Subject: New servo for our large cars and robot joints

Hello,

We sell 1/5-scale radio-controlled cars and small field robots. Both need a stronger steering and joint actuator than the one we buy now. Please design a digital servo for 12 V, 150 kg·cm and 270° of travel, with its horn.

Full torque comes in bursts of up to two seconds, when a wheel hits a kerb or a joint jams. Between them the servo holds and moves 16 kg at the horn's outer hole, for as long as the machine runs. Unloaded, it should turn 60° in 0.25 s or less. Our supply allows 96 W at the peak.

It drops into our present bracket: an opening of 66 × 31 mm, with a relief 10 wide and 8 deep at one end for the lead, and four M5 screws on 75 × 17 mm. At most 35 mm may hang below the bracket's face, and the total height with the horn is at most 65 mm. Mass with the horn: 210 g or less.

The output must take our other horns: 18 teeth, module 0.4, 30° flanks, 7.9 mm over the tips, M3 centre screw. The supplied horn has four arms, tapped M3 for ball links every 5 mm. The outermost holes are 26 mm from the axis on one opposite pair and 23.5 mm on the other. Commands are pulses of 500 to 2,500 µs through a three-way plug at 2.54 mm pitch.

It works in mud, puddles and summer sun: IP67, −15 to 70 °C.

We plan 30,000 a year. This is a mid-priced product, so cost counts, but not ahead of strength. Our works has a machine shop, a tool room and assembly lines. Nearby suppliers cast, forge, stamp, extrude, sinter, cut gears, mould plastics and rubber, coat metal and populate circuit boards.

Regards,
Purchasing

## Design

**How much reduction the motor needs**

150 kg·cm is 14.7 N·m. I set the controller's limit at 16.2 N·m, so that a poor gear train still reaches the target. The steady load is 16 × 9.81 × 0.026 = 4.1 N·m, and I size for 4.2. The speed asked for, 240°/s, is 40 rpm.

The 31 mm opening gives a body 30 wide. A 28 mm motor can would leave 1 mm a side, so I take a 370 can, 24.4 × 30.8. A brushless motor would run cooler, but needs a third half-bridge and commutation, which a mid-priced servo can do without. The brushed winding gives 17,000 rpm, and 0.075 N·m at 11.5 A.

I expect a greased train of five meshes to pass about 72%. Torque then asks for a ratio of at least 14.7 / (0.075 × 0.72) = 272, and speed allows 17,000 / 40 = 425. I settle on 357. At 16.2 N·m the motor gives 16.2 / (357 × 0.72) = 0.063 N·m, for about 9.7 A. The supply's 96 W allows a cold winding 9.5 A, or 15.9 N·m, so I limit it there. Left alone, a stalled motor would draw 11.5 × 12 = 138 W, so the controller must limit the current anyway.

**Folding the train into the bracket**

A motor in line with the output is the slimmest layout. But motor, gear faces, two bearings, spline and sensor add up to 30.8 + 13.9 + 8.5 + 6.4 + 5.5 = 65.1 mm, over the height limit before there is a floor, a roof or a board. So the motor stands beside the output, shaft up, with the gears above and beside its upper end.

Four equal stages would need 4.35 each. With a 12-tooth pinion of module 0.6 the last wheel is then 31 mm across, wider than the body. Five stages fit: 14:42, 14:48, 10:35, 10:34 and 12:35, exactly 357. Modules rise from 0.3 to 0.6 and faces from 1.5 to 5 mm as the torque grows.

In a straight row the centre distances total 51.8 mm. With half the output wheel and half the motor, that is 75 mm. Zigzagged, the motor stands 37.7 mm from the output, and everything fits in 65.

**Where the tooth force goes**

At stall the last mesh carries 16.2 / 0.0105 = 1,540 N. With a form factor of about 0.30, its pinion's root sees 1,540 / (5 × 0.6 × 0.30) = 1,700 MPa. Only a hard case bears that, and only briefly; the steady load gives a quarter of it. How many bursts it survives must be worked out for the final face width. Hence 16MnCr5, hobbed, case-hardened and ground, from the first pinion onward. The motor pinion and first wheel carry 30 N and stay brass. I don't rely on a plain press fit to hold wheels 3 and 4 at stall, so their bores are also broached to the pinion's teeth.

The output gear is one piece with its shaft and spline. It is metal injection moulded, because a hob cutting the spline would run out into the seal's track; the wheel's teeth are hobbed afterwards.

A 10 × 19 × 5 bearing sits right under the output wheel. An 8 × 12 × 3.5 one slips over the spline to a shoulder, which keeps the tower slim. Their centres are 17.25 mm apart. The normal tooth force, 1,640 N, puts 1.15 kN on the lower one and 0.5 kN on the upper. A link pulling 623 N at the arm's mid-height can raise either to about 1.5 kN. That is far over their static ratings of 840 and 275 N.

The gears run between a deck below and the top cover above, both moulded in PA6-GF30. The cover's rebate pilots on the deck's edge with 0.01 mm a side. In each piece, pilot and shaft seats are cut in one holding, so the axes stay parallel without dowels. The deck's floor is 3 mm thick, because it carries the forces from seat to seat. I estimate 100 MPa of tension in deck and cover at stall, still to be tested. Moist PA6-GF30 bears about 110 at 20 °C but less than 100 at 70 °C, so both need a stronger plastic, such as PPA-GF50, or thicker sections.

**Heat out, water out**

An all-nylon case would keep the motor's heat in. An all-aluminium one, deck included, would double the roughly 32 g of mouldings and bring the servo to about 217 g. So only the middle layer is metal: a 6063-T6 extrusion with a motor cradle and screw ports in its profile, sawn, milled and anodised. A 0.3 mm layer of heat-conducting silicone fills the space between can and cradle.

Each seam has a 0.8 mm silicone cord squeezed to 0.6. The shaft has an 8 × 1 O-ring, and small O-rings sit under the six outer screw heads. A nitrile grommet closes the lead's notch and grips the wires.

**Knowing the angle**

A sensor on gear 4 would turn 270 × 35/12 = 788° and need several turns. I put a potentiometer with a 330° track coaxially under the output, so the last mesh's backlash is inside the loop as well. An acetal quill in the hollow shaft joins the two and bends to take up misalignment.

The board lies flat in the bottom cover, on two posts of the deck, and is soldered to the motor's tags. Three thin wires rise to the sensor in a loop, so that the board can be lifted out once the tags are unsoldered. An H-bridge drives the motor. A shunt gives the current limit, 9.5 A in the winding. That current times the bridge's share of on-time is what the supply gives, and the controller must cap it at 96 / 12 = 8 A. Above 12 V it must lower the cap to hold 96 W: 7.6 A at 12.6 V. This cap isn't in the model yet. A blocked horn gets full current for 2 s, then 2 A.

**One arm takes the whole stall**

At 26 mm, stall is 16.2 / 0.026 = 623 N. At the hole 11 mm from the axis the moment is 623 × 15 mm = 9.35 N·m, and the section modulus is about 68 mm³: 137 MPa. Die-cast A380 yields near 160 MPa, too close for repeated stalls. Milling from plate wastes most of the metal and much machine time at 30,000 a year. I forge the horn in 7075-T6, with a yield of about 440 MPa, and blend the arms into the disc with R5.

**Building and opening it**

Everything stacks on the deck. The pinion is pressed on the motor first, since at 4.95 mm it passes the 6.45 mm pilot hole. Then come the output gear with its lower bearing and quill, the potentiometer, gears 4, 3, 1 and 2, the upper bearing and the shaft's ring. The middle case slides on from below, the upper gasket goes round the deck's edge, and the cover is drawn down by two top screws. Turned over, the servo gets its silicone, lower gasket, grommet, board and bottom cover. Four screws 35 mm long clamp the layers. Taking them out opens the board; the gears also need the horn and the two top screws off.

**Against the brief**

- Voltage and travel: met, 12 V and 270° on a 330° track. No hard stop backs up the controller, so it must cut the motor when the sensor's signal fails; that is still to be added.
- 150 kg·cm: within the supply's 8 A, a cold winding gets 9.5 A, and the drive gives 9.5 × 0.075 / 11.5 × 357 × 0.72 = 15.9 N·m, or 162 by calculation. After 2 s at stall the winding is 26 K warmer and gets 9.0 A, for 154; that still reaches 150 if the train passes 70%. Missed with the winding 100 K warmer, after steady work and a burst: it then gets only 8.1 A, for about 138. A winding of fewer, thicker turns, for 23,000 rpm, and a ratio of about 500 must bring 165 even when hot, from 16.2 / (500 × 0.72) = 0.045 N·m at the motor; tooth counts and axes have to be worked out together, as the first wheel clears the second pinion by only 0.3 mm. Missed too at the bearings, which are overloaded during a stall and will lose smooth running after hard ones. Both must carry 1.5 kN at rest, as needle rollers do; tracks, end thrust and height have to be worked out.
- 16 kg at 26 mm, steadily: missed at the upper bearing, which can see 0.37 kN against 275 N. The last mesh's flanks will also wear. Needle rollers cure the first, a face wider than 5 mm the second; the flank pressure sets how wide.
- 60° in 0.25 s: met, 0.21 s at 17,000 rpm, plus ½ × 0.018 × 0.0078² × 1,780 / 0.075 = 0.013 s to start the rotor. At 23,000 rpm and 500:1 it is 0.22 s plus the start, which has to be worked out with the new winding.
- 96 W: missed as drawn, with only the winding's current limited; the 8 A cap cures it. A cold winding takes 9.5² × 12 / 11.5 = 94 W, which leaves 2 W for bridge and lead. Without the cap it would take about 104 W after 2 s at stall, when it is 26 K warmer, and a turning motor up to 9.5 × 12 = 114 W. At 134 °C, with 1.45 times the cold resistance, the new winding and ratio take (0.045 / 0.075)² × 138 × 1.45 = 72 W at stall, well under the cap.
- Bracket: met. The body is 65 × 30, the grommet stands out 6.3 mm into the relief, and the slots lie on 75 × 17.
- Height: met as drawn, 31 mm below the face and 58.5 in all, over the horn screw. Whether needle rollers, wider teeth and any thicker sections or arms fit in the 4 mm left below and 6.5 in all must still be checked.
- Mass: met as drawn, 185 g. All the changes together may add 25 g at most, also to be checked.
- Spline, horn holes, pulses and plug: met in size, with 18 teeth of module 0.4 at 30°, 7.9 mm over the tips, an M3 screw, M3 holes every 5 mm inward from 26 and 23.5 mm, 500 to 2,500 µs and 2.54 mm pitch. A ball link on one side of the arm also twists it, and at stall the outer holes may take a local set. For full stall there, the link should hold the arm from both sides; whether yours can is still to be asked, and if not, the arms must be thicker.
- IP67: to be tested.
- −15 to 70 °C: missed at the hot end. I estimate a 75 K rise in the winding when the steady load is lifted and lowered without pause. With the limit at 130 °C, the controller cuts back above about 55 °C. At 500:1 the rise is 75 × (357 / 500)² = 38 K, and a burst makes up to 70 + 38 + 26 = 134 °C. So the new motor needs a class H winding and magnets to suit, under a higher limit; how much torque the warm magnets lose must still be checked. Deck and cover also miss the hot end until they are strengthened. At −15 °C the grease's drag is to be tested.
- 30,000 a year: the processes chosen suit it, but machining and assembly times must be set against the works' capacity. Cost: not costed, which has to be done before release.

None of these changes is in the model that follows yet, and I won't release it without the new bearings, gears and motor, the stronger deck and cover, and the controller's changes.

design.py (build123d, millimetres) builds the pieces and their assembly, and ends with product, the parts list, where each made piece names the folder of its shop programs. Its other words: bodies: what moves as one, the first standing still; joins: how the copies of a body hold; joints: a tree, each at 0 in the pose drawn; couples: gears, screws, belts and cables; cables: drawn only; order: each copy with the way it comes from, and how far; show: about six seconds of the product at work; stands: false if it is held, hung or bolted down; mounted: what a wall, door or bench holds; in_place: wound, tied or threaded where it sits; yearly: how many are made in a year; spec: the ratings, loads, sizes and flows of such a product; drives: what moves each axis; tools: tool points with their payload; tolerances: datums, sizes and fits that matter, by piece. Part 1 of 2:

FILE: design.py
"""Digital servo, 12 V, 150 kg cm: a brushed motor, five spur meshes (357:1) and a potentiometer in a sealed case."""

import math
from collections import namedtuple

from build123d import *


# ---- Case. Its four layers share one datum: the middle of the bottom face.
LENGTH, WIDTH, HEIGHT, CORNER = 65, 30, 48, 3
DRAFT = 0.75
WALL, ROOF = 2, 1.8
LEAD_IN, EDGE_R = 0.3, 0.35
CASE_Z0, CASE_Z1 = 10.4, 29
CASE_SCREW_X, CASE_SCREW_Y = 29.2, 11.7
CASE_SCREWS = [(i * CASE_SCREW_X, j * CASE_SCREW_Y) for i in (-1, 1) for j in (-1, 1)]
CASE_SCREW_D, CASE_SCREW_L, CASE_HEAD_D, CASE_HEAD_H = 2.5, 35, 5, 2.5
CASE_SCREW_HOLE, CASE_SCREW_PILOT = 2.75, 2
TOP_SCREWS = [(-9.5, -11.5), (3.8, 11.5)]
TAPPING_D, TAPPING_L, TAPPING_PILOT, TAPPING_HOLE = 2, 6, 1.6, 2.2  # for the potentiometer and the board
TOP_SCREW_D, TOP_SCREW_L, TOP_SCREW_Z, TOP_SCREW_PILOT, TOP_SCREW_HOLE = 2.2, 18, 46.5, 1.8, 2.4  # tightened to 0.1 N m: 30 MPa under the head

# ---- Seals
GASKET_CORD, GASKET_GAP, GASKET_INSET = 0.8, 0.6, 0.7
SEAM_INSET = GASKET_INSET + GASKET_CORD / 2  # the deck's edge and the middle case's lip, round which the gaskets are stretched
Ring = namedtuple("Ring", "cord seat_d depth")
CASE_RING, TOP_RING = Ring(0.6, 4, 0.47), Ring(0.5, 3.4, 0.39)  # under the screws' heads
SHAFT_RING_CORD, SHAFT_RING_SEAT_D, SHAFT_RING_SEAT_H = 1, 9.6, 1.3

# ---- Gear train, from the motor to the output. Each pinion has the shift, its wheel the opposite one.
# The controller limits the torque to 16.2 N m. The last mesh then carries 1.5 kN: 1700 MPa at the root, which a hard case bears briefly; 430 MPa at the lasting torque.
# The pinions' tips are shortened to lands of 0.44 x module or more; the contact ratios are 1.3 to 1.5.
# The modules are those of the shop's hobs, and the tooth counts follow from them
Mesh = namedtuple("Mesh", "module pinion teeth shift pinion_d wheel_d z0 z1")
MESHES = [
    Mesh(0.3, 14, 42, 0.3, 4.95, 13, 40.4, 41.9),
    Mesh(0.3, 14, 48, 0.25, 4.9, 14.7, 42.3, 44.1),
    Mesh(0.4, 10, 35, 0.4, 5, 14.45, 39.7, 41.9),
    Mesh(0.5, 10, 34, 0.4, 6.25, 17.6, 35.9, 39.3),
    Mesh(0.6, 12, 35, 0.3, 8.7, 21.85, 30.5, 35.5),
]
BACKLASH = 0.03
END_PLAY, RUNNING_PLAY, GEAR_PRESS = 0.1, 0.04, 0.03
SEAT_D = {1: 4.4, 2: 4.4, 3: 5.8, 4: 8}  # the pinion's teeth, turned down: a serrated seat for its wheel
# Friction alone wouldn't hold wheels 3 and 4 at stall: past a short seat, the teeth go on, lowered further, into a broached bore.
Key = namedtuple("Key", "seat_l tip_d bore_d")
KEYS, KEY_PLAY = {3: Key(0.9, 5.3, 4.6), 4: Key(1.4, 7.5, 6.6)}, 0.03
HUB_D = {3: 3, 4: 4.8}
THRUST_Z0 = {1: MESHES[0].z0, 2: 39.2, 3: 35.4, 4: 30.2}  # each gear's lower thrust face
THRUST_Z1 = {1: 44.6, 2: MESHES[1].z1, 3: 44.4, 4: 42.2}  # and its upper one
# The pins, at the pinion's end and at the wheel's end. Gear 4's lower one takes 1.5 kN at stall
JOURNAL_D = {1: (2, 2), 2: (2, 2), 3: (2.5, 2.5), 4: (4, 3)}
JOURNAL_L = {1: (2.1, 2.3), 2: (2.1, 2.5), 3: (3.3, 3.3), 4: (3.8, 3.8)}
PIN_SEAT_Z = 47  # the floor of the cover's seats for gears 1 and 2
SHAFT_CHAMFER = 0.3
# Every pin runs in a brass bush but gear 2's upper one, which has the nylon for its seat.
Bush = namedtuple("Bush", "bore d length flange_d flange_h", defaults=(0, 0))
SMALL_BUSH, LARGE_BUSH, MAIN_BUSH = Bush(JOURNAL_D[3][0], 4, 3.5), Bush(JOURNAL_D[4][1], 5, 4), Bush(JOURNAL_D[4][0], 6, 4)
FLANGED_BUSH = Bush(JOURNAL_D[1][0], 3.2, 2.2, 4.4, 0.6)  # its flange is the gear's thrust face
DECK_BUSHES, COVER_BUSHES = {1: FLANGED_BUSH, 2: FLANGED_BUSH, 3: SMALL_BUSH, 4: MAIN_BUSH}, {1: FLANGED_BUSH, 3: SMALL_BUSH, 4: LARGE_BUSH}
BUSH_PRESS = 0.04  # the bushes without a flange are knurled too, and drawn plain
MOTOR_PINION_Z, MOTOR_PINION_H, KNURL_RISE = 40.1, 3, 0.015


def centre_distance(mesh):
    return mesh.module * (mesh.pinion + mesh.teeth) / 2


def polar(origin, distance, angle):
    return origin[0] + distance * math.cos(math.radians(angle)), origin[1] + distance * math.sin(math.radians(angle))


# The axes zigzag from the output (5) to the motor (0), which stands on the centre line.
OUTPUT = (-19.5, 0)
HEADING = {4: 15.5, 3: -58.5, 2: 4, 1: 77.5}
AXIS = {5: OUTPUT}
for n in (4, 3, 2, 1):
    AXIS[n] = polar(AXIS[n + 1], centre_distance(MESHES[n]), HEADING[n])
HEADING[0] = -math.degrees(math.asin(AXIS[1][1] / centre_distance(MESHES[0])))
MOTOR = AXIS[0] = polar(AXIS[1], centre_distance(MESHES[0]), HEADING[0])

# Each pinion is turned so that a tooth stands in a gap of its wheel.
PHASE = {5: 0}
for n in (4, 3, 2, 1, 0):
    PHASE[n] = (HEADING[n] + 180 - (180 - (HEADING[n] - PHASE[n + 1]) * MESHES[n].teeth) / MESHES[n].pinion) % (360 / MESHES[n].pinion)

# ---- Output gear and its bearings
OUTPUT_Z = MESHES[4].z0
Bearing = namedtuple("Bearing", "name bore d width ring_d z")
UPPER = Bearing("ball bearing MR128ZZ 8x12x3.5", 8, 12, 3.5, 9, 43.3)
LOWER = Bearing("ball bearing 6800ZZ 10x19x5", 10, 19, 5, 12.9, 25.3)  # sunk in the deck, right under the wheel
# The lower one (static rating 840 N) takes 0.3 kN of the tooth force at the lasting torque and 1.15 kN at stall, the upper one (275 N) 0.13 and 0.5 kN.
# A pull on the horn adds 0.5 and 1.5 times itself. Like those of all such servos, they give up smooth running to hard stalls against a short arm.
# The inner rings sit on k5 seats. The outer ones see a standing load, and go into the nylon with under 100 N.
STEEL_PRESS, NYLON_PRESS = 0.005, 0.02
UPPER_JOURNAL_D, LOWER_JOURNAL_D, SEAL_TRACK_D = UPPER.bore + STEEL_PRESS, LOWER.bore + STEEL_PRESS, UPPER.bore - 0.02
SHAFT_D, SHAFT_FILLET = 9, 0.5
OUTPUT_END_Z, COLLAR_D = LOWER.z + 0.2, 12.4
SPLINE_TEETH, SPLINE_MODULE, SPLINE_ANGLE, SPLINE_D = 18, 0.4, 30, 7.9  # the 18-tooth, 8 mm horn spline of large servos
SPLINE_Z0, SPLINE_Z1, SPLINE_CHAMFER, SPLINE_DEPTH = 48.6, 55, 0.4, 0.75
HORN_SCREW_D, HORN_SCREW_L, HORN_THREAD_L, HORN_DRILL_D, HORN_DRILL_L = 3, 6, 6, 2.5, 8.5

# ---- Sensor coupling
# A quill of acetal in the hollow output shaft: keyed and pressed at its head, free along its stem, which gives way to the potentiometer with 5 N for 0.05 mm.
# Its slit socket grips the flat of the potentiometer's shaft without backlash, each jaw standing in by half the grip, and slides on with 5 N.
COUPLING_Z, COUPLING_L, COUPLING_PRESS = 25.3, 16.7, 0.08
QUILL_D, QUILL_FLAT, QUILL_SEAT_L, QUILL_ROOM_D = 3.5, 1.25, 4, 4.6
SOCKET_D, SOCKET_L, SOCKET_DEPTH, SOCKET_SLIT, SOCKET_GRIP, SOCKET_ROOM_D = 5.3, 5.5, 4.3, 1, 0.1, 6
SOCKET_DRAFT, GATE_ROOM_D, GATE_ROOM_H = 3, 2, 0.8

# ---- Motor: the 370 frame
MOTOR_D, MOTOR_L, MOTOR_Z = 24.4, 30.8, 36.8
MOTOR_BOSS_D, MOTOR_BOSS_H, MOTOR_SHAFT_D = 6.4, 1.6, 2
MOTOR_SEAT_D = MOTOR_BOSS_D + 0.05
MOTOR_SCREW_D, MOTOR_SCREW_L, MOTOR_SCREW_Y = 2, 4, 7.5
MOTOR_SCREWS = [(MOTOR[0], side * MOTOR_SCREW_Y) for side in (-1, 1)]
MOTOR_TAG_Y, MOTOR_TAG, MOTOR_TAG_L = 8.5, (2, 0.4), 3.8
MOTOR_END_WALL, ARMATURE_D, ARMATURE_L, AIR_GAP = 3.2, 15.6, 17, 0.4

# ---- Potentiometer
POT_Z, POT_D, POT_H, POT_PLATE = 18.2, 13, 4.7, 0.8
POT_SCREW_Y = 8.6
POT_SCREWS = [(OUTPUT[0], side * POT_SCREW_Y) for side in (-1, 1)]
POT_NECK_D, POT_NECK_H, POT_SHAFT_D, POT_FLAT, POT_FLAT_L = 6, 6.3, 3, 1, 3  # the shaft ends short of the slit's root, where the coupling's jaws can spring
POT_TAG_X, POT_TAG_Z, POT_PITCH = 8.5, -3.5, 2.4

# ---- Top cover
RIM_Z = CASE_Z1 + GASKET_GAP
# The deck's edge is the pilot for the cover's rebate. In each of the two, the pilot and all seats are cut in one holding.
# The screw posts meet their hollows in the cover's wall first, and lead it onto the pins.
PILOT_PLAY, PILOT_LEAD_IN, POST_PLAY = 0.01, 0.2, 0.12  # a side
TAB_LENGTH, TAB_Z0, TAB_Z1, TAB_CORNER = 82, 31, 35, 1.5
SLOT_X, SLOT_Y, SLOT_D, SLOT_MOUTH, SLOT_LIP_R = 75, 17, 5.5, 3, 0.4  # the mounting pattern of 1/5-scale servos
TAB_RIB_W, TAB_RIB = 2, [(32, 34), (40.2, 34), (40.2, 35.4), (33.2, 37.6), (32, 37.6)]
SHOULDER = [(-32.5, 41.3), (-23, 46.5), (-8, 46.5), (32.5, 40)]
BEVEL = [(-32.5, 42.9), (-23.4, HEIGHT), (32.5, HEIGHT)]
CROWN_Z0, CROWN_CORNER, RIDGE_R = 39.5, 1.5, 3
CROWN_FOOT, CROWN_TOP = (-31.4, 28.2, 26.9), (-31.25, 25.9, 26.6)  # from x, to x, width
TOWER_Z0, TOWER_Z1, TOWER_FOOT_D, TOWER_TOP_D, TOWER_HOLE = 43.5, 49, 22.8, 17, 8.4
PAD_D = 6.2
TOP_BOSS_D, TOP_BOSS_BLEND, TOP_BOSS_Z, TOP_BOSS_INNER_D, TOP_HEAD_ROOM = 6.2, 1, 42.5, 4.8, 4.4
LABEL_X, LABEL_SIZE, LABEL_RECESS, LABEL_T = 15, (16, 20), 0.2, 0.15
LABEL_FILM, LABEL_CORNER = tuple(size - 0.4 for size in LABEL_SIZE), 0.6
DIMPLE_X, DIMPLE_D, DIMPLE_DEPTH = 9.5, 3.6, 0.6
CORNER_BOSS_D, BEARING_BOSS_D = 5.4, 17
COVER_BOSS_D, WEB_W = {1: 5.4, 2: 4.4, 3: 7.6, 4: 9.4}, 5
STAY_T, STAY_ANGLES = 1.4, (55, 110)  # from gear 4's boss to the wall
GUSSET_ANGLE, GUSSET_T, GUSSET_R, GUSSET_Z = 68, 1.3, (7.2, 15), 37.5
GEAR_ROOM = 0.3

# ---- Gear deck
DECK_Z, TRAY_WALL, TRAY_PLAY = 30.3, 1.35, 0.15
TRAY_FLOOR = CASE_Z1  # level with the plate's underside, so that posts and webs that stand on it leave the seat on the middle case flat
TRAY_Z0 = TRAY_FLOOR - 3  # the floor carries the tooth forces from seat to seat: at stall, 100 MPa of tension at most in deck and cover
HOOD_D, HOOD_Z, HOOD_END, HOOD_END_DRAFT, HOOD_PLAY = 26.8, 38.5, 25.2, 3.5, 0.2
DECK_BOSS_D = {1: 5.4, 3: 8, 4: 10.2}
DECK_WEB_T, DECK_WEB_Z = 2, 34.5  # from gear 3's boss to the hood
SCREW_POST_D, SCREW_POST_Z = 4.4, 35
CUP_D, CUP_Z0, CUP_Z1, CUP_RELIEF_D, CUP_RELIEF_H = 21.8, 23.2, THRUST_Z0[4] - END_PLAY, 17, 0.3  # the lower bearing's seat
DECK_RIB_T, DECK_RIB_H, BOSS_FOOT, SEAT_FLOOR, POT_POST_D = 1.6, 0.9, 1, 1.2, 4.2

# ---- Middle case: an extrusion with a motor cradle and four screw ports
CASE_SIDE, CASE_END, CRADLE_WALL = 1.9, 1.9, 1.7
CRADLE_PLAY = 0.3  # filled with heat-conducting silicone
PORT_WALL, PORT_MOUTH, PROFILE_R = 1.5, 1.9, 0.5
CRADLE_R = MOTOR_D / 2 + CRADLE_PLAY

# ---- Bottom cover
BOTTOM_RIM_Z = CASE_Z0 - GASKET_GAP
FLOOR, FOOT_H, FOOT_INSET, FOOT_R, RECESS_R = 1.5, 3, 1.1, 1, 3
NOTCH_W, NOTCH_Z, NOTCH_DRAFT = 6.2, 6.4, 3
RIB_X, RIB_T, REGISTER_H, HEAD_POCKET_D, HEAD_POCKET_H = (-20, 1), 1.6, 1.2, 5.5, 0.6

# ---- Control board: screwed to two posts of the deck, then soldered to the motor; the bottom cover doesn't touch it
BOARD_X0, BOARD_X1, BOARD_W, BOARD_T, BOARD_Z, BOARD_PLAY = -30, 24, 23.4, 1, 3.1, 0.4
BOARD_SCREWS, BOARD_POST_D = [(-8.5, side * 8.9) for side in (-1, 1)], 4.45
BOARD_NOTCH, BOARD_CORNER = (5.7, 4.9), 1
LEAD_PADS, LEAD_HOLE = [(-23.4, side * 2.6) for side in (1, 0, -1)], 1.1  # ground, supply, signal
POT_PADS, POT_HOLE = [(-18.8, side * POT_PITCH) for side in (1, 0, -1)], 0.8  # ground, wiper, 5 V
TAG_PADS, TAG_SLOT = [(MOTOR[0], side * MOTOR_TAG_Y) for side in (1, -1)], (2.5, 1)

# ---- Lead, grommet and plug
WIRE_D, WIRE_WEB, SENSOR_WIRE_D, WIRE_Z = 1.6, 0.6, 0.9, 8.2
BOOT_L, BOOT_W, BOOT_Z0, FLANGE_T, FLANGE_W, GROMMET_SQUEEZE = 6.3, 7.6, 5.9, 1.5, 8.4, 0.2
COIL_AT, COIL_HEADING, COIL_R, COIL_TURNS, TIE_D = (-56, -7, 14.1), 220, (6.6, 12.4), 4, 0.8
PLUG_SIZE, PLUG_PITCH, PLUG_RISE = (14, 7.9, 2.6), 2.54, 48  # three sockets at 2.54, as on every receiver

# ---- Cross horn: forged in high-strength aluminium, since one arm alone takes every stall
HORN_Z0, HORN_ARM_Z0, HORN_ARM_Z1, HORN_Z1 = 49.5, 51.8, 56.8, 57.8
HORN_HUB_D, HORN_DISC_D, HORN_CROWN_D = 12, 18.8, (11.5, 9.5)
HORN_REACH, HORN_TIP_D, HORN_ROOT_W = (23.5, 26), 6, 10.5  # at the upper face, from which the arms narrow by the draft
HORN_ROOT_X, HORN_ROOT_R = 7.5, 5  # the arms begin inside the disc, and blend into it without a notch
HORN_DRAFT, HORN_EDGE_R = 3, 0.8  # for the forging dies
LINK_THREAD_D, HORN_HOLES, HORN_PITCH = 3, 4, 5  # tapped M3, for ball links
HORN_WEB, HORN_HEAD_ROOM, HORN_SCREW_HOLE, HORN_MOUTH_D = 1.3, 7.4, 3.3, SPLINE_D + 0.6
SPLINE_PLAY, SPLINE_TIP_ROOM, SPLINE_BORE_D = 0.03, 0.05, 6.8  # the socket is broached parallel, with room on the flanks for the shaft's nickel; it goes on and off by hand
CHIP_GROOVE_D, CHIP_GROOVE_W = SPLINE_D + 0.3, 1  # at the socket's floor: the broach runs out in it, and its chips fall free of the seat
HORN_WASHER, BUTTON_D, BUTTON_TOP_D, BUTTON_H = (3.2, 7, 0.5), 5.7, 2.5, 1.65

UP = (Align.CENTER, Align.CENTER, Align.MIN)
DOWN = (Align.CENTER, Align.CENTER, Align.MAX)


# ---- Features and sketches that several pieces share


def post(places, d, z0, z1, draft=DRAFT, mode=Mode.ADD):
    """Round bosses or cores, d across at z0, that narrow toward z1 by the draft."""
    r0, r1 = d / 2, d / 2 - abs(z1 - z0) * math.tan(math.radians(draft))
    with Locations(*[(x, y, min(z0, z1)) for x, y in places]):
        if draft:
            Cone(*((r0, r1) if z1 > z0 else (r1, r0)), abs(z1 - z0), align=UP, mode=mode)
        else:
            Cylinder(r0, abs(z1 - z0), align=UP, mode=mode)


def bore(places, d, z0, z1, lead_in=0.0):
    """Plain holes from their mouth at z0 to z1."""
    post(places, d, z0, z1, 0, Mode.SUBTRACT)
    if lead_in:
        post(places, d + 2 * lead_in, z0, z0 + math.copysign(lead_in, z1 - z0), 45, Mode.SUBTRACT)


def case_outline(z, inset=0.0):
    with BuildSketch(Plane.XY.offset(z)) as outline:
        RectangleRounded(LENGTH - 2 * inset, WIDTH - 2 * inset, CORNER - inset)
    return outline.sketch


def crown_outline(z, sizes, inset=0.0, boss_d=0.0):
    x0, x1, width = sizes
    with BuildSketch(Plane.XY.offset(z)) as outline:
        with Locations(((x0 + x1) / 2, 0)):
            RectangleRounded(x1 - x0 - 2 * inset, width - 2 * inset, CROWN_CORNER - inset / 2)
        if boss_d:
            with Locations(*TOP_SCREWS):
                Circle(boss_d / 2)
            fillet([corner for corner in outline.vertices() if any(abs(corner.X - x) < boss_d and math.isclose(corner.Y, math.copysign(width / 2, y)) for x, y in TOP_SCREWS)], TOP_BOSS_BLEND)
    return outline.sketch


def above(line, drop=0.0):
    """The side view of all that lies over a roof line, lowered by drop."""
    with BuildSketch(Plane.XZ) as side:
        Polygon(*[(x, z - drop) for x, z in line], (line[-1][0], HEIGHT + 5), (line[0][0], HEIGHT + 5), align=None)
        fillet(side.vertices().filter_by_position(Axis.X, line[0][0], line[-1][0], inclusive=(False, False)), RIDGE_R - drop)
    return side.sketch


def bay_outline(z, inset=0.0):
    """The middle case's room for the electronics, between the cradle and two screw ports."""
    x0 = -LENGTH / 2 + CASE_END + inset
    with BuildSketch(Plane.XY.offset(z)) as bay:
        with Locations((x0, 0)):
            Rectangle(MOTOR[0] - x0, WIDTH - 2 * (CASE_SIDE + inset), align=(Align.MIN, Align.CENTER))
        with Locations(MOTOR):
            Circle(CRADLE_R + CRADLE_WALL + inset, mode=Mode.SUBTRACT)
        with Locations(*CASE_SCREWS[:2]):
            Circle(CASE_SCREW_HOLE / 2 + PORT_WALL + inset, mode=Mode.SUBTRACT)
        fillet(bay.vertices(), 1)
    return bay.sketch


def corner_outline(z, screw, r):
    """A patch that reaches r inward from a case screw, and outward past the case."""
    with BuildSketch(Plane.XY.offset(z)) as corner:
        with Locations(tuple(v + math.copysign(2, v) for v in screw)):
            RectangleRounded(2 * r + 4, 2 * r + 4, r)
    return corner.sketch


def roof_edges(part):
    """The edges between the faces that look up and the walls."""
    edges = [edge for face in part.faces() if face.normal_at().Z > 0.5 for edge in face.edges()]
    return [edge for edge in edges if edges.count(edge) == 1]


def section(points):
    """The half section of a round piece, from (radius, z)."""
    with BuildSketch(Plane.XZ) as half:
        Polygon(*points, align=None)
    return half.sketch


def sleeve(inner_d, outer_d, length, inner_chamfer, outer_chamfer):
    """The half section of a ring with chamfers at both ends."""
    a, b, i, o = inner_d / 2, outer_d / 2, inner_chamfer, outer_chamfer
    points = [(a, i), (a + i, 0), (b - o, 0), (b, o), (b, length - o), (b - o, length), (a + i, length), (a, length - i)]
    return list(dict.fromkeys(points))


def ribs(z, pairs, thickness):
    """Straight ribs from place to place."""
    with BuildSketch(Plane.XY.offset(z)) as plan:
        for a, b in pairs:
            with Locations(((a[0] + b[0]) / 2, (a[1] + b[1]) / 2)):
                Rectangle(math.dist(a, b), thickness, rotation=math.degrees(math.atan2(b[1] - a[1], b[0] - a[0])))
    return plan.sketch


def tooth_gap(module, teeth, shift, tip_d, pressure=20, backlash=BACKLASH, depth=1.25):
    """One gap between involute teeth, with a round root, about +x."""
    alpha, pitch_r = math.radians(pressure), module * teeth / 2
    base_r, root_r, tip_r = pitch_r * math.cos(alpha), pitch_r - module * (depth - shift), tip_d / 2 + 0.02
    foot_r = root_r + 0.3 * module
    flank_r = max(base_r, foot_r)
    thickness = module * (math.pi / 2 + 2 * shift * math.tan(alpha)) - backlash

    def flank(r):
        roll = math.acos(min(base_r / r, 1))
        half_tooth = thickness / (2 * pitch_r) + math.tan(alpha) - alpha - math.tan(roll) + roll
        return polar((0, 0), r, 180 / teeth - math.degrees(half_tooth))

    foot, tip = flank(foot_r), flank(tip_r)
    with BuildSketch() as gap:
        with BuildLine():
            ThreePointArc(flank(flank_r), flank(0.6 * flank_r + 0.4 * tip_r), tip)
            if flank_r > foot_r:
                Line(foot, flank(flank_r))
            mirror(about=Plane.XZ)
            ThreePointArc(foot, (root_r, 0), (foot[0], -foot[1]))
            Polyline(tip, (tip_r + module, 0), (tip[0], -tip[1]))
        make_face()
    return gap.sketch


def tooth_gaps(module, teeth, *form):
    """All gaps of a gear; a tooth points along +x."""
    gap = tooth_gap(module, teeth, *form)
    with BuildSketch() as gaps:
        with PolarLocations(0, teeth, 180 / teeth):
            add(gap)
    return gaps.sketch


# ---- Case


def cover_seat_z(n):
    """The face of the cover's boss over gear n."""
    return THRUST_Z1[n] + END_PLAY + (COVER_BUSHES[n].flange_h if n in COVER_BUSHES else 0)


def cover_seats():
    """Place, diameter, mouth and floor of each shaft's seat."""
    floors = {1: PIN_SEAT_Z, 2: PIN_SEAT_Z, **{n: cover_seat_z(n) + COVER_BUSHES[n].length for n in (3, 4)}}
    gears = [(AXIS[n], COVER_BUSHES[n].d if n in COVER_BUSHES else JOURNAL_D[n][1], cover_seat_z(n), floor) for n, floor in floors.items()]
    return [*gears, (OUTPUT, UPPER.d - NYLON_PRESS, UPPER.z, UPPER.z + UPPER.width + END_PLAY)]


def tab_outline(z):
    """Both tabs, drawn in by the draft."""
    inset = (z - TAB_Z0) * math.tan(math.radians(DRAFT))
    with BuildSketch(Plane.XY.offset(z)) as tabs:
        RectangleRounded(TAB_LENGTH - 2 * inset, WIDTH - 2 * inset, TAB_CORNER - inset)
        with GridLocations(SLOT_X, SLOT_Y, 2, 2):
            Circle(SLOT_D / 2 + inset, mode=Mode.SUBTRACT)
        with GridLocations(TAB_LENGTH, SLOT_Y, 2, 2):
            Rectangle(TAB_LENGTH - SLOT_X, SLOT_MOUTH + 2 * inset, mode=Mode.SUBTRACT)
        fillet([corner for corner in tabs.vertices() if math.isclose(abs(abs(corner.Y) - SLOT_Y / 2), SLOT_MOUTH / 2 + inset)], SLOT_LIP_R - inset)
    return tabs.sketch


def make_top_cover():
    ceiling = HEIGHT - ROOF
    with BuildPart() as cover:
        # Skirt with its sloping shoulder, and the narrower crown on it, which swells round the top screws
        extrude(case_outline(TAB_Z0), HEIGHT - TAB_Z0, taper=DRAFT)
        extrude(above(SHOULDER), WIDTH, both=True, mode=Mode.SUBTRACT)
        fillet(roof_edges(cover), EDGE_R)
        with BuildPart() as crown:
            loft([crown_outline(CROWN_Z0, CROWN_FOOT, boss_d=TOP_BOSS_D + 0.3), crown_outline(HEIGHT, CROWN_TOP, boss_d=TOP_BOSS_D)], ruled=True)
            extrude(above(BEVEL), WIDTH, both=True, mode=Mode.SUBTRACT)
            fillet(roof_edges(crown), EDGE_R)
        extrude(case_outline(RIM_Z), TAB_Z0 - RIM_Z)
        # Bearing tower, and the pad over gear 3
        with Locations((*OUTPUT, TOWER_Z0)):
            Cone(TOWER_FOOT_D / 2, TOWER_TOP_D / 2, TOWER_Z1 - TOWER_Z0, align=UP)
        post([AXIS[3]], PAD_D, HEIGHT, TOWER_Z1, 5)
        fillet(cover.edges().group_by(Axis.Z)[-1], EDGE_R)
        # Mounting tabs with open slots and a rib each
        loft([tab_outline(TAB_Z0), tab_outline(TAB_Z1)], ruled=True)
        with BuildSketch(Plane.XZ):
            Polygon(*TAB_RIB, align=None)
            mirror(about=Plane.YZ)
        extrude(amount=TAB_RIB_W / 2, both=True)
        # The gear room
        with BuildPart(mode=Mode.SUBTRACT):
            extrude(case_outline(DECK_Z, WALL), ceiling - DECK_Z, taper=DRAFT)
            extrude(above(SHOULDER, ROOF), WIDTH, both=True, mode=Mode.SUBTRACT)
            loft([crown_outline(CROWN_Z0 - ROOF, CROWN_FOOT, ROOF), crown_outline(ceiling, CROWN_TOP, ROOF)], ruled=True)
            extrude(above(BEVEL, WALL), WIDTH, both=True, mode=Mode.SUBTRACT)
            post([OUTPUT], MESHES[4].wheel_d + 1, DECK_Z, MESHES[4].z1 + GEAR_ROOM)
            for n in (2, 3):
                post([AXIS[n]], MESHES[n - 1].wheel_d + 0.9, DECK_Z, MESHES[n - 1].z1 + GEAR_ROOM)
            post(TOP_SCREWS, SCREW_POST_D + 2 * POST_PLAY, DECK_Z, SCREW_POST_Z + GEAR_ROOM)
            post([MOTOR], MOTOR_D + 0.8, DECK_Z, MOTOR_Z + GEAR_ROOM)
            with BuildPart():
                post([MOTOR], HOOD_D + 0.5, DECK_Z, HOOD_Z + GEAR_ROOM)
                split(bisect_by=Plane.YZ.offset(HOOD_END + 1.5), keep=Keep.BOTTOM)
            # Bosses and gussets hang into it from the roof. The top screws' bosses are short: the wall beside them takes the clamping force
            post(CASE_SCREWS, CORNER_BOSS_D + 0.4, ceiling, DECK_Z, mode=Mode.SUBTRACT)
            post([OUTPUT], BEARING_BOSS_D, ceiling, UPPER.z, mode=Mode.SUBTRACT)
            post(TOP_SCREWS, TOP_BOSS_INNER_D, ceiling, TOP_BOSS_Z, mode=Mode.SUBTRACT)
            post(TOP_SCREWS, TOP_BOSS_INNER_D + 2, ceiling, ceiling - 1.1, 45, Mode.SUBTRACT)
            for n, d in COVER_BOSS_D.items():
                post([AXIS[n]], d, ceiling, cover_seat_z(n), mode=Mode.SUBTRACT)
            extrude(ribs(ceiling, [(OUTPUT, AXIS[4])], WEB_W), UPPER.z + 0.3 - ceiling, mode=Mode.SUBTRACT)
            extrude(ribs(ceiling, [(AXIS[4], polar(AXIS[4], WIDTH / 2, angle)) for angle in STAY_ANGLES], STAY_T), UPPER.z - ceiling, mode=Mode.SUBTRACT)
            for angle in (-GUSSET_ANGLE, GUSSET_ANGLE):
                with BuildPart(mode=Mode.SUBTRACT):
                    with BuildSketch(Plane.XY.offset(ceiling)):
                        with Locations(polar(OUTPUT, sum(GUSSET_R) / 2, angle)):
                            Rectangle(GUSSET_R[1] - GUSSET_R[0], GUSSET_T, rotation=angle)
                    extrude(amount=GUSSET_Z - ceiling, taper=DRAFT)
                    post([OUTPUT], 2 * (GUSSET_R[0] + UPPER.z - GUSSET_Z), GUSSET_Z, UPPER.z + 0.3, 45, Mode.SUBTRACT)
        # Rebate for the deck, seats and holes
        extrude(case_outline(RIM_Z, SEAM_INSET - PILOT_PLAY), DECK_Z - RIM_Z, mode=Mode.SUBTRACT)
        bore(CASE_SCREWS, CASE_SCREW_PILOT, DECK_Z, FOOT_H + CASE_SCREW_L + 0.6, LEAD_IN)
        post(CASE_SCREWS[:2], CASE_SCREW_PILOT - 0.1, DECK_Z, SHOULDER[0][1] - 0.3, mode=Mode.SUBTRACT)  # cores out the taller corners
        shoulder = UPPER.z + UPPER.width + END_PLAY
        for at, d, mouth, floor in cover_seats():
            bore([at], d, mouth, floor, LEAD_IN)
        bore([OUTPUT], SHAFT_RING_SEAT_D, shoulder, shoulder + SHAFT_RING_SEAT_H, 0.15)
        bore([OUTPUT], TOWER_HOLE, shoulder, TOWER_Z1)
        bore(TOP_SCREWS, TOP_HEAD_ROOM, HEIGHT, TOP_SCREW_Z)
        bore(TOP_SCREWS, TOP_RING.seat_d, TOP_SCREW_Z, TOP_SCREW_Z - TOP_RING.depth)
        bore(TOP_SCREWS, TOP_SCREW_HOLE, TOP_SCREW_Z, TOP_BOSS_Z)
        with BuildSketch(Plane.XY.offset(HEIGHT)):
            with Locations((LABEL_X, 0)):
                RectangleRounded(*LABEL_SIZE, LABEL_CORNER)
        extrude(amount=-LABEL_RECESS, mode=Mode.SUBTRACT)
        post([(DIMPLE_X, 0)], DIMPLE_D, HEIGHT - LABEL_RECESS, HEIGHT - LABEL_RECESS - DIMPLE_DEPTH, 55, Mode.SUBTRACT)
    return cover.part


def deck_bush_z(n):
    return THRUST_Z0[n] - END_PLAY - DECK_BUSHES[n].length


def deck_seat_z(n):
    """The face of the deck's boss under gear n."""
    return THRUST_Z0[n] - END_PLAY - DECK_BUSHES[n].flange_h


def deck_seats():
    """Place, diameter, mouth and end of each shaft's seat. Those in the hood go through."""
    gears = [(AXIS[n], bush.d, deck_seat_z(n), MOTOR_Z if bush.flange_h else deck_bush_z(n)) for n, bush in DECK_BUSHES.items()]
    return [*gears, (OUTPUT, LOWER.d - NYLON_PRESS, CUP_Z1, LOWER.z)]


def make_gear_deck():
    with BuildPart() as deck:
        # Plate, with a tray that registers in the middle case
        extrude(case_outline(CASE_Z1, SEAM_INSET), DECK_Z - CASE_Z1)
        chamfer(deck.edges().group_by(Axis.Z)[-1], PILOT_LEAD_IN)
        extrude(bay_outline(CASE_Z1, TRAY_PLAY), TRAY_Z0 - CASE_Z1, taper=DRAFT)
        chamfer(deck.edges().group_by(Axis.Z)[0], LEAD_IN)
        extrude(bay_outline(TRAY_FLOOR, TRAY_PLAY + TRAY_WALL), DECK_Z - TRAY_FLOOR, mode=Mode.SUBTRACT)
        # Motor hood, open toward the end
        with BuildPart():
            post([MOTOR], HOOD_D, DECK_Z, HOOD_Z)
            split(bisect_by=hood_end(), keep=Keep.BOTTOM)
        # Bosses for the gears and the top screws
        post([AXIS[1]], DECK_BOSS_D[1], HOOD_Z, deck_seat_z(1))
        for n in (3, 4):
            post([AXIS[n]], DECK_BOSS_D[n], TRAY_FLOOR, deck_seat_z(n))
        post([AXIS[3]], DECK_BOSS_D[3] + 2 * BOSS_FOOT, TRAY_FLOOR, TRAY_FLOOR + BOSS_FOOT + 0.1, 45)
        post([AXIS[4]], DECK_BOSS_D[4], TRAY_Z0, deck_bush_z(4) - SEAT_FLOOR)
        post(TOP_SCREWS, SCREW_POST_D, TRAY_FLOOR, DECK_Z, 0)
        with BuildPart() as posts:
            post(TOP_SCREWS, SCREW_POST_D, DECK_Z, SCREW_POST_Z)
            chamfer(posts.edges().group_by(Axis.Z)[-1], LEAD_IN)
        # The lower bearing's cup stands out of the floor on both sides; posts for the potentiometer and the board hang under it
        post([OUTPUT], CUP_D, TRAY_FLOOR, CUP_Z1)
        post([OUTPUT], CUP_D, TRAY_FLOOR, CUP_Z0)
        post(POT_SCREWS, POT_POST_D, CUP_Z0, POT_Z)
        post(BOARD_SCREWS, BOARD_POST_D, TRAY_Z0, BOARD_Z + BOARD_T, 0.55)
        # Ribs tie the bosses of gears 3 and 4 to each other, to the rim and to the hood
        extrude(ribs(TRAY_FLOOR, [(AXIS[4], AXIS[3]), (AXIS[3], TOP_SCREWS[0]), (AXIS[4], TOP_SCREWS[1])], DECK_RIB_T), DECK_RIB_H)
        extrude(ribs(TRAY_FLOOR, [(AXIS[3], MOTOR)], DECK_WEB_T), DECK_WEB_Z - TRAY_FLOOR, taper=DRAFT)
        # The motor's room, seats and holes
        post([MOTOR], MOTOR_D + 2 * HOOD_PLAY, CASE_Z1 - 0.2, MOTOR_Z, mode=Mode.SUBTRACT)
        bore([MOTOR], MOTOR_SEAT_D, MOTOR_Z, HOOD_Z, LEAD_IN)
        bore(MOTOR_SCREWS, TAPPING_HOLE, MOTOR_Z, HOOD_Z)
        for at, d, mouth, end in deck_seats():
            bore([at], d, mouth, end, LEAD_IN)
        post([AXIS[3]], SMALL_BUSH.d, TRAY_Z0, deck_bush_z(3) - SEAT_FLOOR, mode=Mode.SUBTRACT)
        bore([OUTPUT], CUP_RELIEF_D, LOWER.z, LOWER.z - CUP_RELIEF_H)
        bore([OUTPUT], POT_NECK_D + 0.1, CUP_Z0, LOWER.z, LEAD_IN)
        bore(POT_SCREWS, TAPPING_PILOT, POT_Z, POT_Z - POT_PLATE + TAPPING_L + 0.6, 0.2)
        bore(BOARD_SCREWS, TAPPING_PILOT, BOARD_Z + BOARD_T, BOARD_Z + TAPPING_L + 0.6, 0.2)
        bore(TOP_SCREWS, TOP_SCREW_PILOT, SCREW_POST_Z, TOP_SCREW_Z - TOP_SCREW_L - 0.6, 0.2)
        bore(CASE_SCREWS, CASE_SCREW_HOLE, CASE_Z1, DECK_Z)
    return deck.part


def hood_end():
    """The plane in which the hood is cut off."""
    lean = math.radians(HOOD_END_DRAFT)
    return Plane((HOOD_END, 0, HOOD_Z), x_dir=(0, 1, 0), z_dir=(math.cos(lean), 0, math.sin(lean)))


def on_port_mouth(corner):
    """The ports open inward at 45 degrees; is this corner on a lip of one?"""
    dx, dy = abs(corner.X) - CASE_SCREW_X, abs(corner.Y) - CASE_SCREW_Y
    return math.hypot(dx, dy) < 4.5 and math.isclose(abs(dx - dy) * math.sqrt(2), PORT_MOUTH, abs_tol=0.01)


def case_profile():
    with BuildSketch() as profile:
        add(case_outline(0))
        add(bay_outline(0), mode=Mode.SUBTRACT)
        with Locations(MOTOR):
            Circle(CRADLE_R, mode=Mode.SUBTRACT)
        for x, y in CASE_SCREWS:
            with Locations(Location((x, y), math.degrees(math.atan2(-y, -math.copysign(y, x))))):
                Circle(CASE_SCREW_HOLE / 2, mode=Mode.SUBTRACT)
                Rectangle(5, PORT_MOUTH, align=(Align.MIN, Align.CENTER), mode=Mode.SUBTRACT)
        fillet([corner for corner in profile.vertices() if on_port_mouth(corner)], PROFILE_R)
    return profile.sketch


def make_middle_case():
    with BuildPart() as case:
        extrude(case_profile(), CASE_Z1 - CASE_Z0)
        # The lip that holds the lower gasket, and on which the bottom cover stops
        with BuildSketch():
            add(case_profile())
            add(case_outline(0, SEAM_INSET), mode=Mode.INTERSECT)
        extrude(amount=-GASKET_GAP)
    return case.part


def make_motor_bedding():
    """Heat-conducting silicone, injected between the can and the cradle."""
    with BuildPart() as bedding:
        revolve(section(sleeve(MOTOR_D, 2 * CRADLE_R, CASE_Z1 - CASE_Z0, 0, 0)), Axis.Z)
    return bedding.part


def notch_outline(grow=0.0):
    """The cable notch, seen from the end."""
    foot = NOTCH_W / 2 - (BOTTOM_RIM_Z - NOTCH_Z) * math.tan(math.radians(NOTCH_DRAFT))
    half = [(foot + grow, NOTCH_Z - grow), (NOTCH_W / 2 + grow, BOTTOM_RIM_Z + grow)]
    with BuildSketch(Plane.YZ.offset(-LENGTH / 2)) as notch:
        Polygon(*half, *[(-y, z) for y, z in reversed(half)], align=None)
    return notch.sketch


def make_bottom_cover():
    with BuildPart() as cover:
        # Wall, and bevelled foot with a recess at each screw
        extrude(case_outline(BOTTOM_RIM_Z), FOOT_H - BOTTOM_RIM_Z, taper=DRAFT)
        waist = (BOTTOM_RIM_Z - FOOT_H) * math.tan(math.radians(DRAFT))
        extrude(case_outline(FOOT_H, waist), -FOOT_H, taper=math.degrees(math.atan(FOOT_INSET / FOOT_H)))
        fillet(cover.edges().group_by(Axis.Z)[0], FOOT_R)
        for screw in CASE_SCREWS:
            loft([corner_outline(0, screw, RECESS_R), corner_outline(FOOT_H, screw, RECESS_R - 0.1)], ruled=True, mode=Mode.SUBTRACT)
        with BuildPart(mode=Mode.SUBTRACT):
            extrude(case_outline(BOTTOM_RIM_Z, WALL), FLOOR - BOTTOM_RIM_Z, taper=DRAFT)
            for screw in CASE_SCREWS:
                loft([corner_outline(FLOOR, screw, RECESS_R + FLOOR), corner_outline(FOOT_H + FLOOR, screw, RECESS_R + FLOOR - 0.1)], ruled=True, mode=Mode.SUBTRACT)
            post(CASE_SCREWS, CORNER_BOSS_D + 0.5, FOOT_H, BOTTOM_RIM_Z, mode=Mode.SUBTRACT)
            post([MOTOR], MOTOR_D + 0.8, BOTTOM_RIM_Z, MOTOR_Z - MOTOR_L - 0.5)
            post(BOARD_SCREWS, HEAD_POCKET_D, FLOOR, FLOOR - HEAD_POCKET_H, 30)
        # Ribs register in the middle case
        rib_y0, rib_y1 = BOARD_W / 2 + BOARD_PLAY, WIDTH / 2 - CASE_SIDE - 0.05
        with BuildSketch(Plane.XY.offset(FLOOR)):
            with Locations(*[(x, side * (rib_y0 + rib_y1) / 2) for x in RIB_X for side in (-1, 1)]):
                Rectangle(RIB_T, rib_y1 - rib_y0)
        extrude(amount=CASE_Z0 + REGISTER_H - FLOOR, taper=0.55)
        chamfer(cover.edges().group_by(Axis.Z)[-1], LEAD_IN)
        extrude(notch_outline(), WALL + 0.5, mode=Mode.SUBTRACT)
        bore(CASE_SCREWS, CASE_SCREW_HOLE, FOOT_H, BOTTOM_RIM_Z)
        bore(CASE_SCREWS, CASE_RING.seat_d, FOOT_H, FOOT_H + CASE_RING.depth)
    return cover.part


def make_gasket():
    with BuildPart() as gasket:
        with BuildSketch(Plane.YZ):
            with Locations((WIDTH / 2 - GASKET_INSET, 0)):
                Circle(GASKET_CORD / 2)
        sweep(path=case_outline(0, GASKET_INSET).wire())
    return gasket.part


def wire_slot():
    """Grips the ribbon's three wires and the webs between them."""
    with BuildSketch(Plane.YZ.offset(-LENGTH / 2)) as slot:
        with Locations((0, WIRE_Z)):
            Rectangle(2 * WIRE_D, WIRE_WEB)
            with GridLocations(WIRE_D, 0, 3, 1):
                Circle((WIRE_D - GROMMET_SQUEEZE) / 2)
    return slot.sketch


def make_grommet():
    outside, inside = -LENGTH / 2, -LENGTH / 2 + WALL + 0.1
    with BuildPart() as grommet:
        with BuildSketch(Plane.YZ.offset(outside)):
            with Locations((0, (BOOT_Z0 + CASE_Z0) / 2)):
                RectangleRounded(BOOT_W, CASE_Z0 - BOOT_Z0, 0.6)
        extrude(amount=-BOOT_L)
        extrude(notch_outline(GROMMET_SQUEEZE), inside - outside)
        # The squeezed neck grips the wires; the inner flange passes their pull to the wall
        with Locations((inside, 0, CASE_Z0)):
            Box(FLANGE_T, FLANGE_W, CASE_Z0 - NOTCH_Z + 1, align=(Align.MIN, Align.CENTER, Align.MAX))
        # The lower gasket crosses the neck in a groove
        with Locations((outside, 0, BOTTOM_RIM_Z)):
            Box(SEAM_INSET, FLANGE_W, 1, align=(Align.MIN, Align.CENTER, Align.MIN), mode=Mode.SUBTRACT)
        extrude(wire_slot(), 2 * BOOT_L, both=True, mode=Mode.SUBTRACT)
    return grommet.part


def make_label():
    with BuildPart() as label:
        with BuildSketch():
            RectangleRounded(*LABEL_FILM, LABEL_CORNER)
        extrude(amount=LABEL_T)
    return label.part


# ---- Gears. Each stands on its lower face.


def motor_pinion_section():
    return sleeve(MOTOR_SHAFT_D, MESHES[0].pinion_d, MOTOR_PINION_H, SHAFT_CHAMFER, 0.15)


def wheel_section(n):
    mesh = MESHES[n - 1]
    seat, tip, width = SEAT_D[n] / 2, mesh.wheel_d / 2, mesh.z1 - mesh.z0
    if n not in KEYS:
        return [(seat, 0), (tip, 0), (tip, width), (seat, width)]
    hole, step = KEYS[n].bore_d / 2, KEYS[n].seat_l + END_PLAY
    return [(seat, 0), (tip, 0), (tip, width), (hole, width), (hole, step), (seat, step)]


def keyed_bore(n):
    """The broached bore of a wheel: its pinion's outline, between the drilled hole and the lowered tips."""
    mesh, key = MESHES[n], KEYS[n]
    with BuildSketch() as outline:
        Circle(key.tip_d / 2 + 2 * KEY_PLAY)
        add(tooth_gaps(mesh.module, mesh.pinion, mesh.shift, mesh.pinion_d, 20, BACKLASH - 2 * KEY_PLAY), mode=Mode.SUBTRACT)
        Circle(key.bore_d / 2)
    return outline.sketch


def pinion_heights(n):
    """Both ends of the wheel's seat and the far thrust face, from the free end of the teeth. Pinion 1 is fitted upside down."""
    wheel, end = MESHES[n - 1], THRUST_Z1[n] if n == 1 else THRUST_Z0[n]
    return *sorted(round(abs(z - end), 2) for z in (wheel.z0, wheel.z1)), round(THRUST_Z1[n] - THRUST_Z0[n], 2)


def pinion_section(n):
    """Pin, teeth, the wheel's seat, hub and pin, all in one."""
    tip, seat, c = MESHES[n].pinion_d / 2, (SEAT_D[n] + GEAR_PRESS) / 2, SHAFT_CHAMFER
    z0, z1, top = pinion_heights(n)
    (foot, head), (below, over) = [(d - RUNNING_PLAY) / 2 for d in JOURNAL_D[n]], JOURNAL_L[n]
    end = [(seat, z1 - LEAD_IN), (seat - 0.15, z1)]
    if n in KEYS:
        key, step = KEYS[n].tip_d / 2, z0 + KEYS[n].seat_l
        end = [(seat, step - 0.15), (key, step), (key, z1 - 0.15), (key - 0.15, z1), (HUB_D[n] / 2, z1), (HUB_D[n] / 2, top)]
    return [(0, -below), (foot - c, -below), (foot, c - below), (foot, 0), (tip - 0.1, 0), (tip, 0.1), (tip, z0), (seat, z0),
            *end, (head, top), (head, top + over - c), (head - c, top + over), (0, top + over)]


def output_section():
    """The outside, from the lower journal's end to the spline's. The wheel's underside is at z = 0."""
    tip, face, c = MESHES[4].wheel_d / 2, MESHES[4].z1 - OUTPUT_Z, LEAD_IN
    end, collar, shoulder, track, spline, top = (round(z - OUTPUT_Z, 2) for z in (OUTPUT_END_Z, LOWER.z + LOWER.width, UPPER.z, UPPER.z + UPPER.width, SPLINE_Z0, SPLINE_Z1))
    lower, upper, seal = LOWER_JOURNAL_D / 2, UPPER_JOURNAL_D / 2, SEAL_TRACK_D / 2
    return [(lower - c, end), (lower, end + c), (lower, collar), (COLLAR_D / 2, collar), (COLLAR_D / 2 - collar, 0), (tip, 0), (tip, face),
            (SHAFT_D / 2, face), (SHAFT_D / 2, shoulder), (upper, shoulder), (upper, track), (seal, track), (seal, spline - c),
            (SPLINE_D / 2, spline), (SPLINE_D / 2, top - SPLINE_CHAMFER), (SPLINE_D / 2 - SPLINE_CHAMFER, top)]


def make_motor_pinion():
    mesh = MESHES[0]
    with BuildPart() as pinion:
        revolve(section(motor_pinion_section()), Axis.Z)
        extrude(tooth_gaps(mesh.module, mesh.pinion, mesh.shift, mesh.pinion_d), MOTOR_PINION_H, mode=Mode.SUBTRACT)
    return pinion.part


def make_wheel(n):
    mesh = MESHES[n - 1]
    with BuildPart() as wheel:
        revolve(section(wheel_section(n)), Axis.Z)
        extrude(tooth_gaps(mesh.module, mesh.teeth, -mesh.shift, mesh.wheel_d), mesh.z1 - mesh.z0, mode=Mode.SUBTRACT)
        if n in KEYS:
            extrude(keyed_bore(n), mesh.z1 - mesh.z0, mode=Mode.SUBTRACT)
    return wheel.part


def make_pinion(n):
    mesh = MESHES[n]
    with BuildPart() as pinion:
        revolve(section(pinion_section(n)), Axis.Z)
        extrude(tooth_gaps(mesh.module, mesh.pinion, mesh.shift, mesh.pinion_d), pinion_heights(n)[1], mode=Mode.SUBTRACT)
    return pinion.part


def spline_gaps():
    return tooth_gaps(SPLINE_MODULE, SPLINE_TEETH, 0, SPLINE_D, SPLINE_ANGLE, BACKLASH, SPLINE_DEPTH)

def core_out_shaft():
    """Room for the sensor coupling's socket and stem, and the seat of its head, with a flat, a lead-in and room for the gate's stub."""
    end, step, top = (z - OUTPUT_Z for z in (OUTPUT_END_Z, COUPLING_Z + SOCKET_L + 0.5, COUPLING_Z + COUPLING_L))
    mouth = top - QUILL_SEAT_L + 0.2
    post([(0, 0)], SOCKET_ROOM_D, end, step, mode=Mode.SUBTRACT)
    post([(0, 0)], QUILL_ROOM_D, step, mouth, mode=Mode.SUBTRACT)
    extrude(flatted(mouth, QUILL_D, QUILL_FLAT), top - mouth, mode=Mode.SUBTRACT)
    extrude(flatted(mouth, QUILL_D + 2 * LEAD_IN, QUILL_FLAT + LEAD_IN), LEAD_IN, taper=45, mode=Mode.SUBTRACT)
    post([(0, 0)], GATE_ROOM_D, top, top + GATE_ROOM_H, 10, Mode.SUBTRACT)


def make_output_gear():
    mesh, outside = MESHES[4], output_section()
    end, face, top = outside[0][1], mesh.z1 - mesh.z0, outside[-1][1]
    with BuildPart() as gear:
        revolve(section([(0, end), *outside, (0, top)]), Axis.Z)
        fillet([edge for edge in gear.edges().filter_by(GeomType.CIRCLE) if abs(edge.radius - SHAFT_D / 2) < 0.01 and edge.center().Z < face + 1], SHAFT_FILLET)
        extrude(tooth_gaps(mesh.module, mesh.teeth, -mesh.shift, mesh.wheel_d), face, mode=Mode.SUBTRACT)
        extrude(Plane.XY.offset(top) * spline_gaps(), SPLINE_Z0 - SPLINE_Z1, mode=Mode.SUBTRACT)
        bore([(0, 0)], HORN_SCREW_D, top, top - HORN_THREAD_L, 0.4)
        bore([(0, 0)], HORN_DRILL_D, top, top - HORN_DRILL_L)
        core_out_shaft()
    return gear.part


def bush_section(size):
    """A flange is at the upper end."""
    points = sleeve(size.bore, size.d + BUSH_PRESS, size.length, 0.1, 0.2)
    if size.flange_h:
        body, rim, neck = (size.d + BUSH_PRESS) / 2, size.flange_d / 2, size.length - size.flange_h
        points[4:6] = [(body, neck), (rim, neck), (rim, size.length - 0.2), (rim - 0.2, size.length)]
    return points


def make_bush(size):
    with BuildPart() as bush:
        revolve(section(bush_section(size)), Axis.Z)
    return bush.part


def flatted(z, d, flat):
    """A D-shaped shaft or hole whose flat faces +x."""
    with BuildSketch(Plane.XY.offset(z)) as shape:
        Circle(d / 2)
        split(bisect_by=Plane.YZ.offset(flat), keep=Keep.BOTTOM)
    return shape.sketch


def make_sensor_coupling():
    """Socket, stem and head; the socket's mouth is at z = 0."""
    head_z, head_d, jaws = COUPLING_L - QUILL_SEAT_L, QUILL_D + COUPLING_PRESS, Pos(SOCKET_GRIP / 2, 0)
    with BuildPart() as coupling:
        extrude(flatted(head_z, head_d, QUILL_FLAT + COUPLING_PRESS / 2), QUILL_SEAT_L)
        chamfer(coupling.edges().group_by(Axis.Z)[-1], LEAD_IN)
        post([(0, 0)], head_d + 0.25, SOCKET_L, head_z)
        post([(0, 0)], SOCKET_D, 0, SOCKET_L, SOCKET_DRAFT)
        extrude(jaws * flatted(0, POT_SHAFT_D, POT_FLAT - SOCKET_GRIP), SOCKET_DEPTH, mode=Mode.SUBTRACT)
        extrude(jaws * flatted(0, POT_SHAFT_D + 2 * LEAD_IN, POT_FLAT - SOCKET_GRIP + LEAD_IN), LEAD_IN, taper=45, mode=Mode.SUBTRACT)
        with BuildSketch():
            Rectangle(SOCKET_SLIT + 0.1, 2 * SOCKET_D)
        extrude(amount=SOCKET_DEPTH, taper=DRAFT, mode=Mode.SUBTRACT)
    return coupling.part


def horn_socket():
    """The broach's section: the spline's flanks, with room at tips and roots."""
    tip_d = SPLINE_D + 2 * SPLINE_TIP_ROOM
    with BuildSketch() as socket:
        Circle(tip_d / 2)
        add(tooth_gaps(SPLINE_MODULE, SPLINE_TEETH, 0, tip_d, SPLINE_ANGLE, BACKLASH - SPLINE_PLAY, SPLINE_DEPTH), mode=Mode.SUBTRACT)
        Circle(SPLINE_BORE_D / 2)
    return socket.sketch


HORN_ARMS = [(90 * k, HORN_REACH[k % 2]) for k in range(4)]
LINK_HOLES = [polar((0, 0), reach - k * HORN_PITCH, angle) for angle, reach in HORN_ARMS for k in range(HORN_HOLES)]


def horn_arm(reach):
    """An arm along +x, whose flanks run tangent into its round tip."""
    run, root, tip = reach - HORN_ROOT_X, HORN_ROOT_W / 2, HORN_TIP_D / 2
    slope = math.degrees(math.atan(root / run) - math.asin(tip / math.hypot(run, root)))
    x, y = polar((reach, 0), tip, 90 - slope)
    with BuildSketch() as arm:
        with BuildLine():
            Polyline((x, y), (HORN_ROOT_X, root), (HORN_ROOT_X, -root), (x, -y))
            ThreePointArc((x, -y), (reach + tip, 0), (x, y))
        make_face()
    return arm.sketch


def make_horn_body():
    """The horn without its socket and holes."""
    arm_z, arm_h = HORN_ARM_Z0 - HORN_Z0, HORN_ARM_Z1 - HORN_ARM_Z0
    with BuildPart() as horn:
        with BuildSketch(Plane.XY.offset(arm_z)) as cross:
            Circle(HORN_DISC_D / 2)
            for angle, reach in HORN_ARMS:
                add(horn_arm(reach), rotation=angle)
            fillet([corner for corner in cross.vertices() if math.isclose(math.hypot(corner.X, corner.Y), HORN_DISC_D / 2)], HORN_ROOT_R)
        extrude(amount=arm_h)
        draft(horn.faces().filter_by(Plane.XY, reverse=True), Plane.XY.offset(arm_z + arm_h), -HORN_DRAFT)
        fillet(horn.edges().group_by(Axis.Z)[0], HORN_EDGE_R)
        post([(0, 0)], HORN_HUB_D, arm_z, 0, HORN_DRAFT)
        with Locations((0, 0, arm_z + arm_h)):
            Cone(HORN_CROWN_D[0] / 2, HORN_CROWN_D[1] / 2, HORN_Z1 - HORN_ARM_Z1, align=UP)
        fillet([edge for edge in horn.edges().filter_by(GeomType.CIRCLE) if any(math.isclose(2 * edge.radius, d) for d in (HORN_HUB_D, *HORN_CROWN_D))], HORN_EDGE_R)
    return horn.part


def make_horn():
    top, seat = HORN_Z1 - HORN_Z0, SPLINE_Z1 - HORN_Z0
    with BuildPart() as horn:
        add(make_horn_body())
        post([(0, 0)], HORN_MOUTH_D, 0, 1.2, 45, Mode.SUBTRACT)
        bore([(0, 0)], HORN_SCREW_HOLE, seat, top)
        bore([(0, 0)], HORN_HEAD_ROOM, top, seat + HORN_WEB)
        bore([(0, 0)], CHIP_GROOVE_D, seat, seat - CHIP_GROOVE_W)
        extrude(horn_socket(), seat - CHIP_GROOVE_W, mode=Mode.SUBTRACT)
        bore(LINK_HOLES, LINK_THREAD_D, HORN_ARM_Z0 - HORN_Z0, HORN_ARM_Z1 - HORN_Z0)
    return horn.part


def board_outline():
    with BuildSketch() as outline:
        with Locations((BOARD_X0, 0)):
            Rectangle(BOARD_X1 - BOARD_X0, BOARD_W, align=(Align.MIN, Align.CENTER))
        with Locations((BOARD_X0, -BOARD_W / 2), (BOARD_X0, BOARD_W / 2)):
            Rectangle(2 * BOARD_NOTCH[0], 2 * BOARD_NOTCH[1], mode=Mode.SUBTRACT)
        fillet(outline.vertices(), BOARD_CORNER)
    return outline.sketch


def make_control_board():
    with BuildPart() as board:
        extrude(board_outline(), BOARD_T)
        bore(LEAD_PADS, LEAD_HOLE, 0, BOARD_T)
        bore(POT_PADS, POT_HOLE, 0, BOARD_T)
        bore(BOARD_SCREWS, TAPPING_HOLE, 0, BOARD_T)
        with BuildSketch():
            with Locations(*TAG_PADS):
                SlotOverall(*TAG_SLOT)
        extrude(amount=BOARD_T, mode=Mode.SUBTRACT)
    return board.part


# ---- Bought parts


def make_motor():
    """Can, magnets and end cap; the face is at z = 0."""
    with BuildPart() as can:
        Cylinder(MOTOR_D / 2, MOTOR_L, align=DOWN)
        fillet(can.edges().filter_by(GeomType.CIRCLE), 0.7)
        post([(0, 0)], MOTOR_BOSS_D, -MOTOR_L - MOTOR_BOSS_H, MOTOR_BOSS_H, 0)
        with Locations((0, -MOTOR_TAG_Y, -MOTOR_L), (0, MOTOR_TAG_Y, -MOTOR_L)):
            Box(*MOTOR_TAG, MOTOR_TAG_L, align=DOWN)
        bore([(0, 0)], ARMATURE_D + 2 * AIR_GAP, -MOTOR_END_WALL, MOTOR_END_WALL - MOTOR_L)
        bore([(0, 0)], MOTOR_SHAFT_D + 0.04, MOTOR_BOSS_H, -MOTOR_L - MOTOR_BOSS_H)
        bore([(0, y) for _, y in MOTOR_SCREWS], MOTOR_SCREW_D, 0, -MOTOR_END_WALL)
        with Locations((9.6, 0, 0)):
            Box(1.6, 2.2, 0.6, align=DOWN, mode=Mode.SUBTRACT)
    return can.part


def make_motor_rotor():
    """Shaft, three-pole armature and commutator. The shaft's knurled end is drawn plain"""
    knurl_z, stack_z = MOTOR_PINION_Z - MOTOR_Z, -MOTOR_END_WALL - 2
    with BuildPart() as rotor:
        post([(0, 0)], MOTOR_SHAFT_D, -MOTOR_L - 1, knurl_z, 0)
        post([(0, 0)], MOTOR_SHAFT_D + KNURL_RISE, knurl_z, knurl_z + MOTOR_PINION_H, 0)
        with BuildSketch(Plane.XY.offset(stack_z)):
            Circle(ARMATURE_D / 2)
            with PolarLocations(ARMATURE_D / 2, 3):
                Rectangle(ARMATURE_D - 5, 1.6, mode=Mode.SUBTRACT)
        extrude(amount=-ARMATURE_L)
        post([(0, 0)], 4.5, -MOTOR_END_WALL - END_PLAY, MOTOR_END_WALL - MOTOR_L + END_PLAY, 0)
    return rotor.part


def make_potentiometer():
    """The mounting plate's upper face is at z = 0."""
    with BuildPart() as pot:
        with BuildSketch():
            SlotCenterToCenter(2 * POT_SCREW_Y, 4.6, rotation=90)
        extrude(amount=-POT_PLATE)
        Cylinder(POT_D / 2, POT_PLATE + POT_H, align=DOWN)
        Cylinder(POT_NECK_D / 2, POT_NECK_H, align=UP)
        with Locations(*[(0, y, POT_TAG_Z) for _, y in POT_PADS]):
            Box(POT_TAG_X, 1.2, 0.3, align=(Align.MIN, Align.CENTER, Align.CENTER))
        bore([(0, y) for _, y in POT_SCREWS], TAPPING_HOLE, 0, -POT_PLATE)
        bore([(0, 0)], POT_SHAFT_D + 0.04, POT_NECK_H, -POT_PLATE)
        bore([(0, 0)], POT_D - 2, -POT_PLATE, -POT_PLATE - 1.7)
    return pot.part


def make_potentiometer_shaft():
    flat_z = COUPLING_Z - POT_Z - 0.3
    with BuildPart() as shaft:
        post([(0, 0)], POT_D - 3, -POT_PLATE - 0.05, -POT_PLATE - 1.65, 0)
        post([(0, 0)], POT_SHAFT_D, -POT_PLATE - 1, flat_z, 0)
        extrude(flatted(flat_z, POT_SHAFT_D, POT_FLAT), POT_FLAT_L)
        chamfer(shaft.edges().group_by(Axis.Z)[-1], LEAD_IN)
    return shaft.part


def make_bearing_inner(size):
    with BuildPart() as ring:
        revolve(section(sleeve(size.bore, size.ring_d, size.width, 0.1, 0)), Axis.Z)
    return ring.part
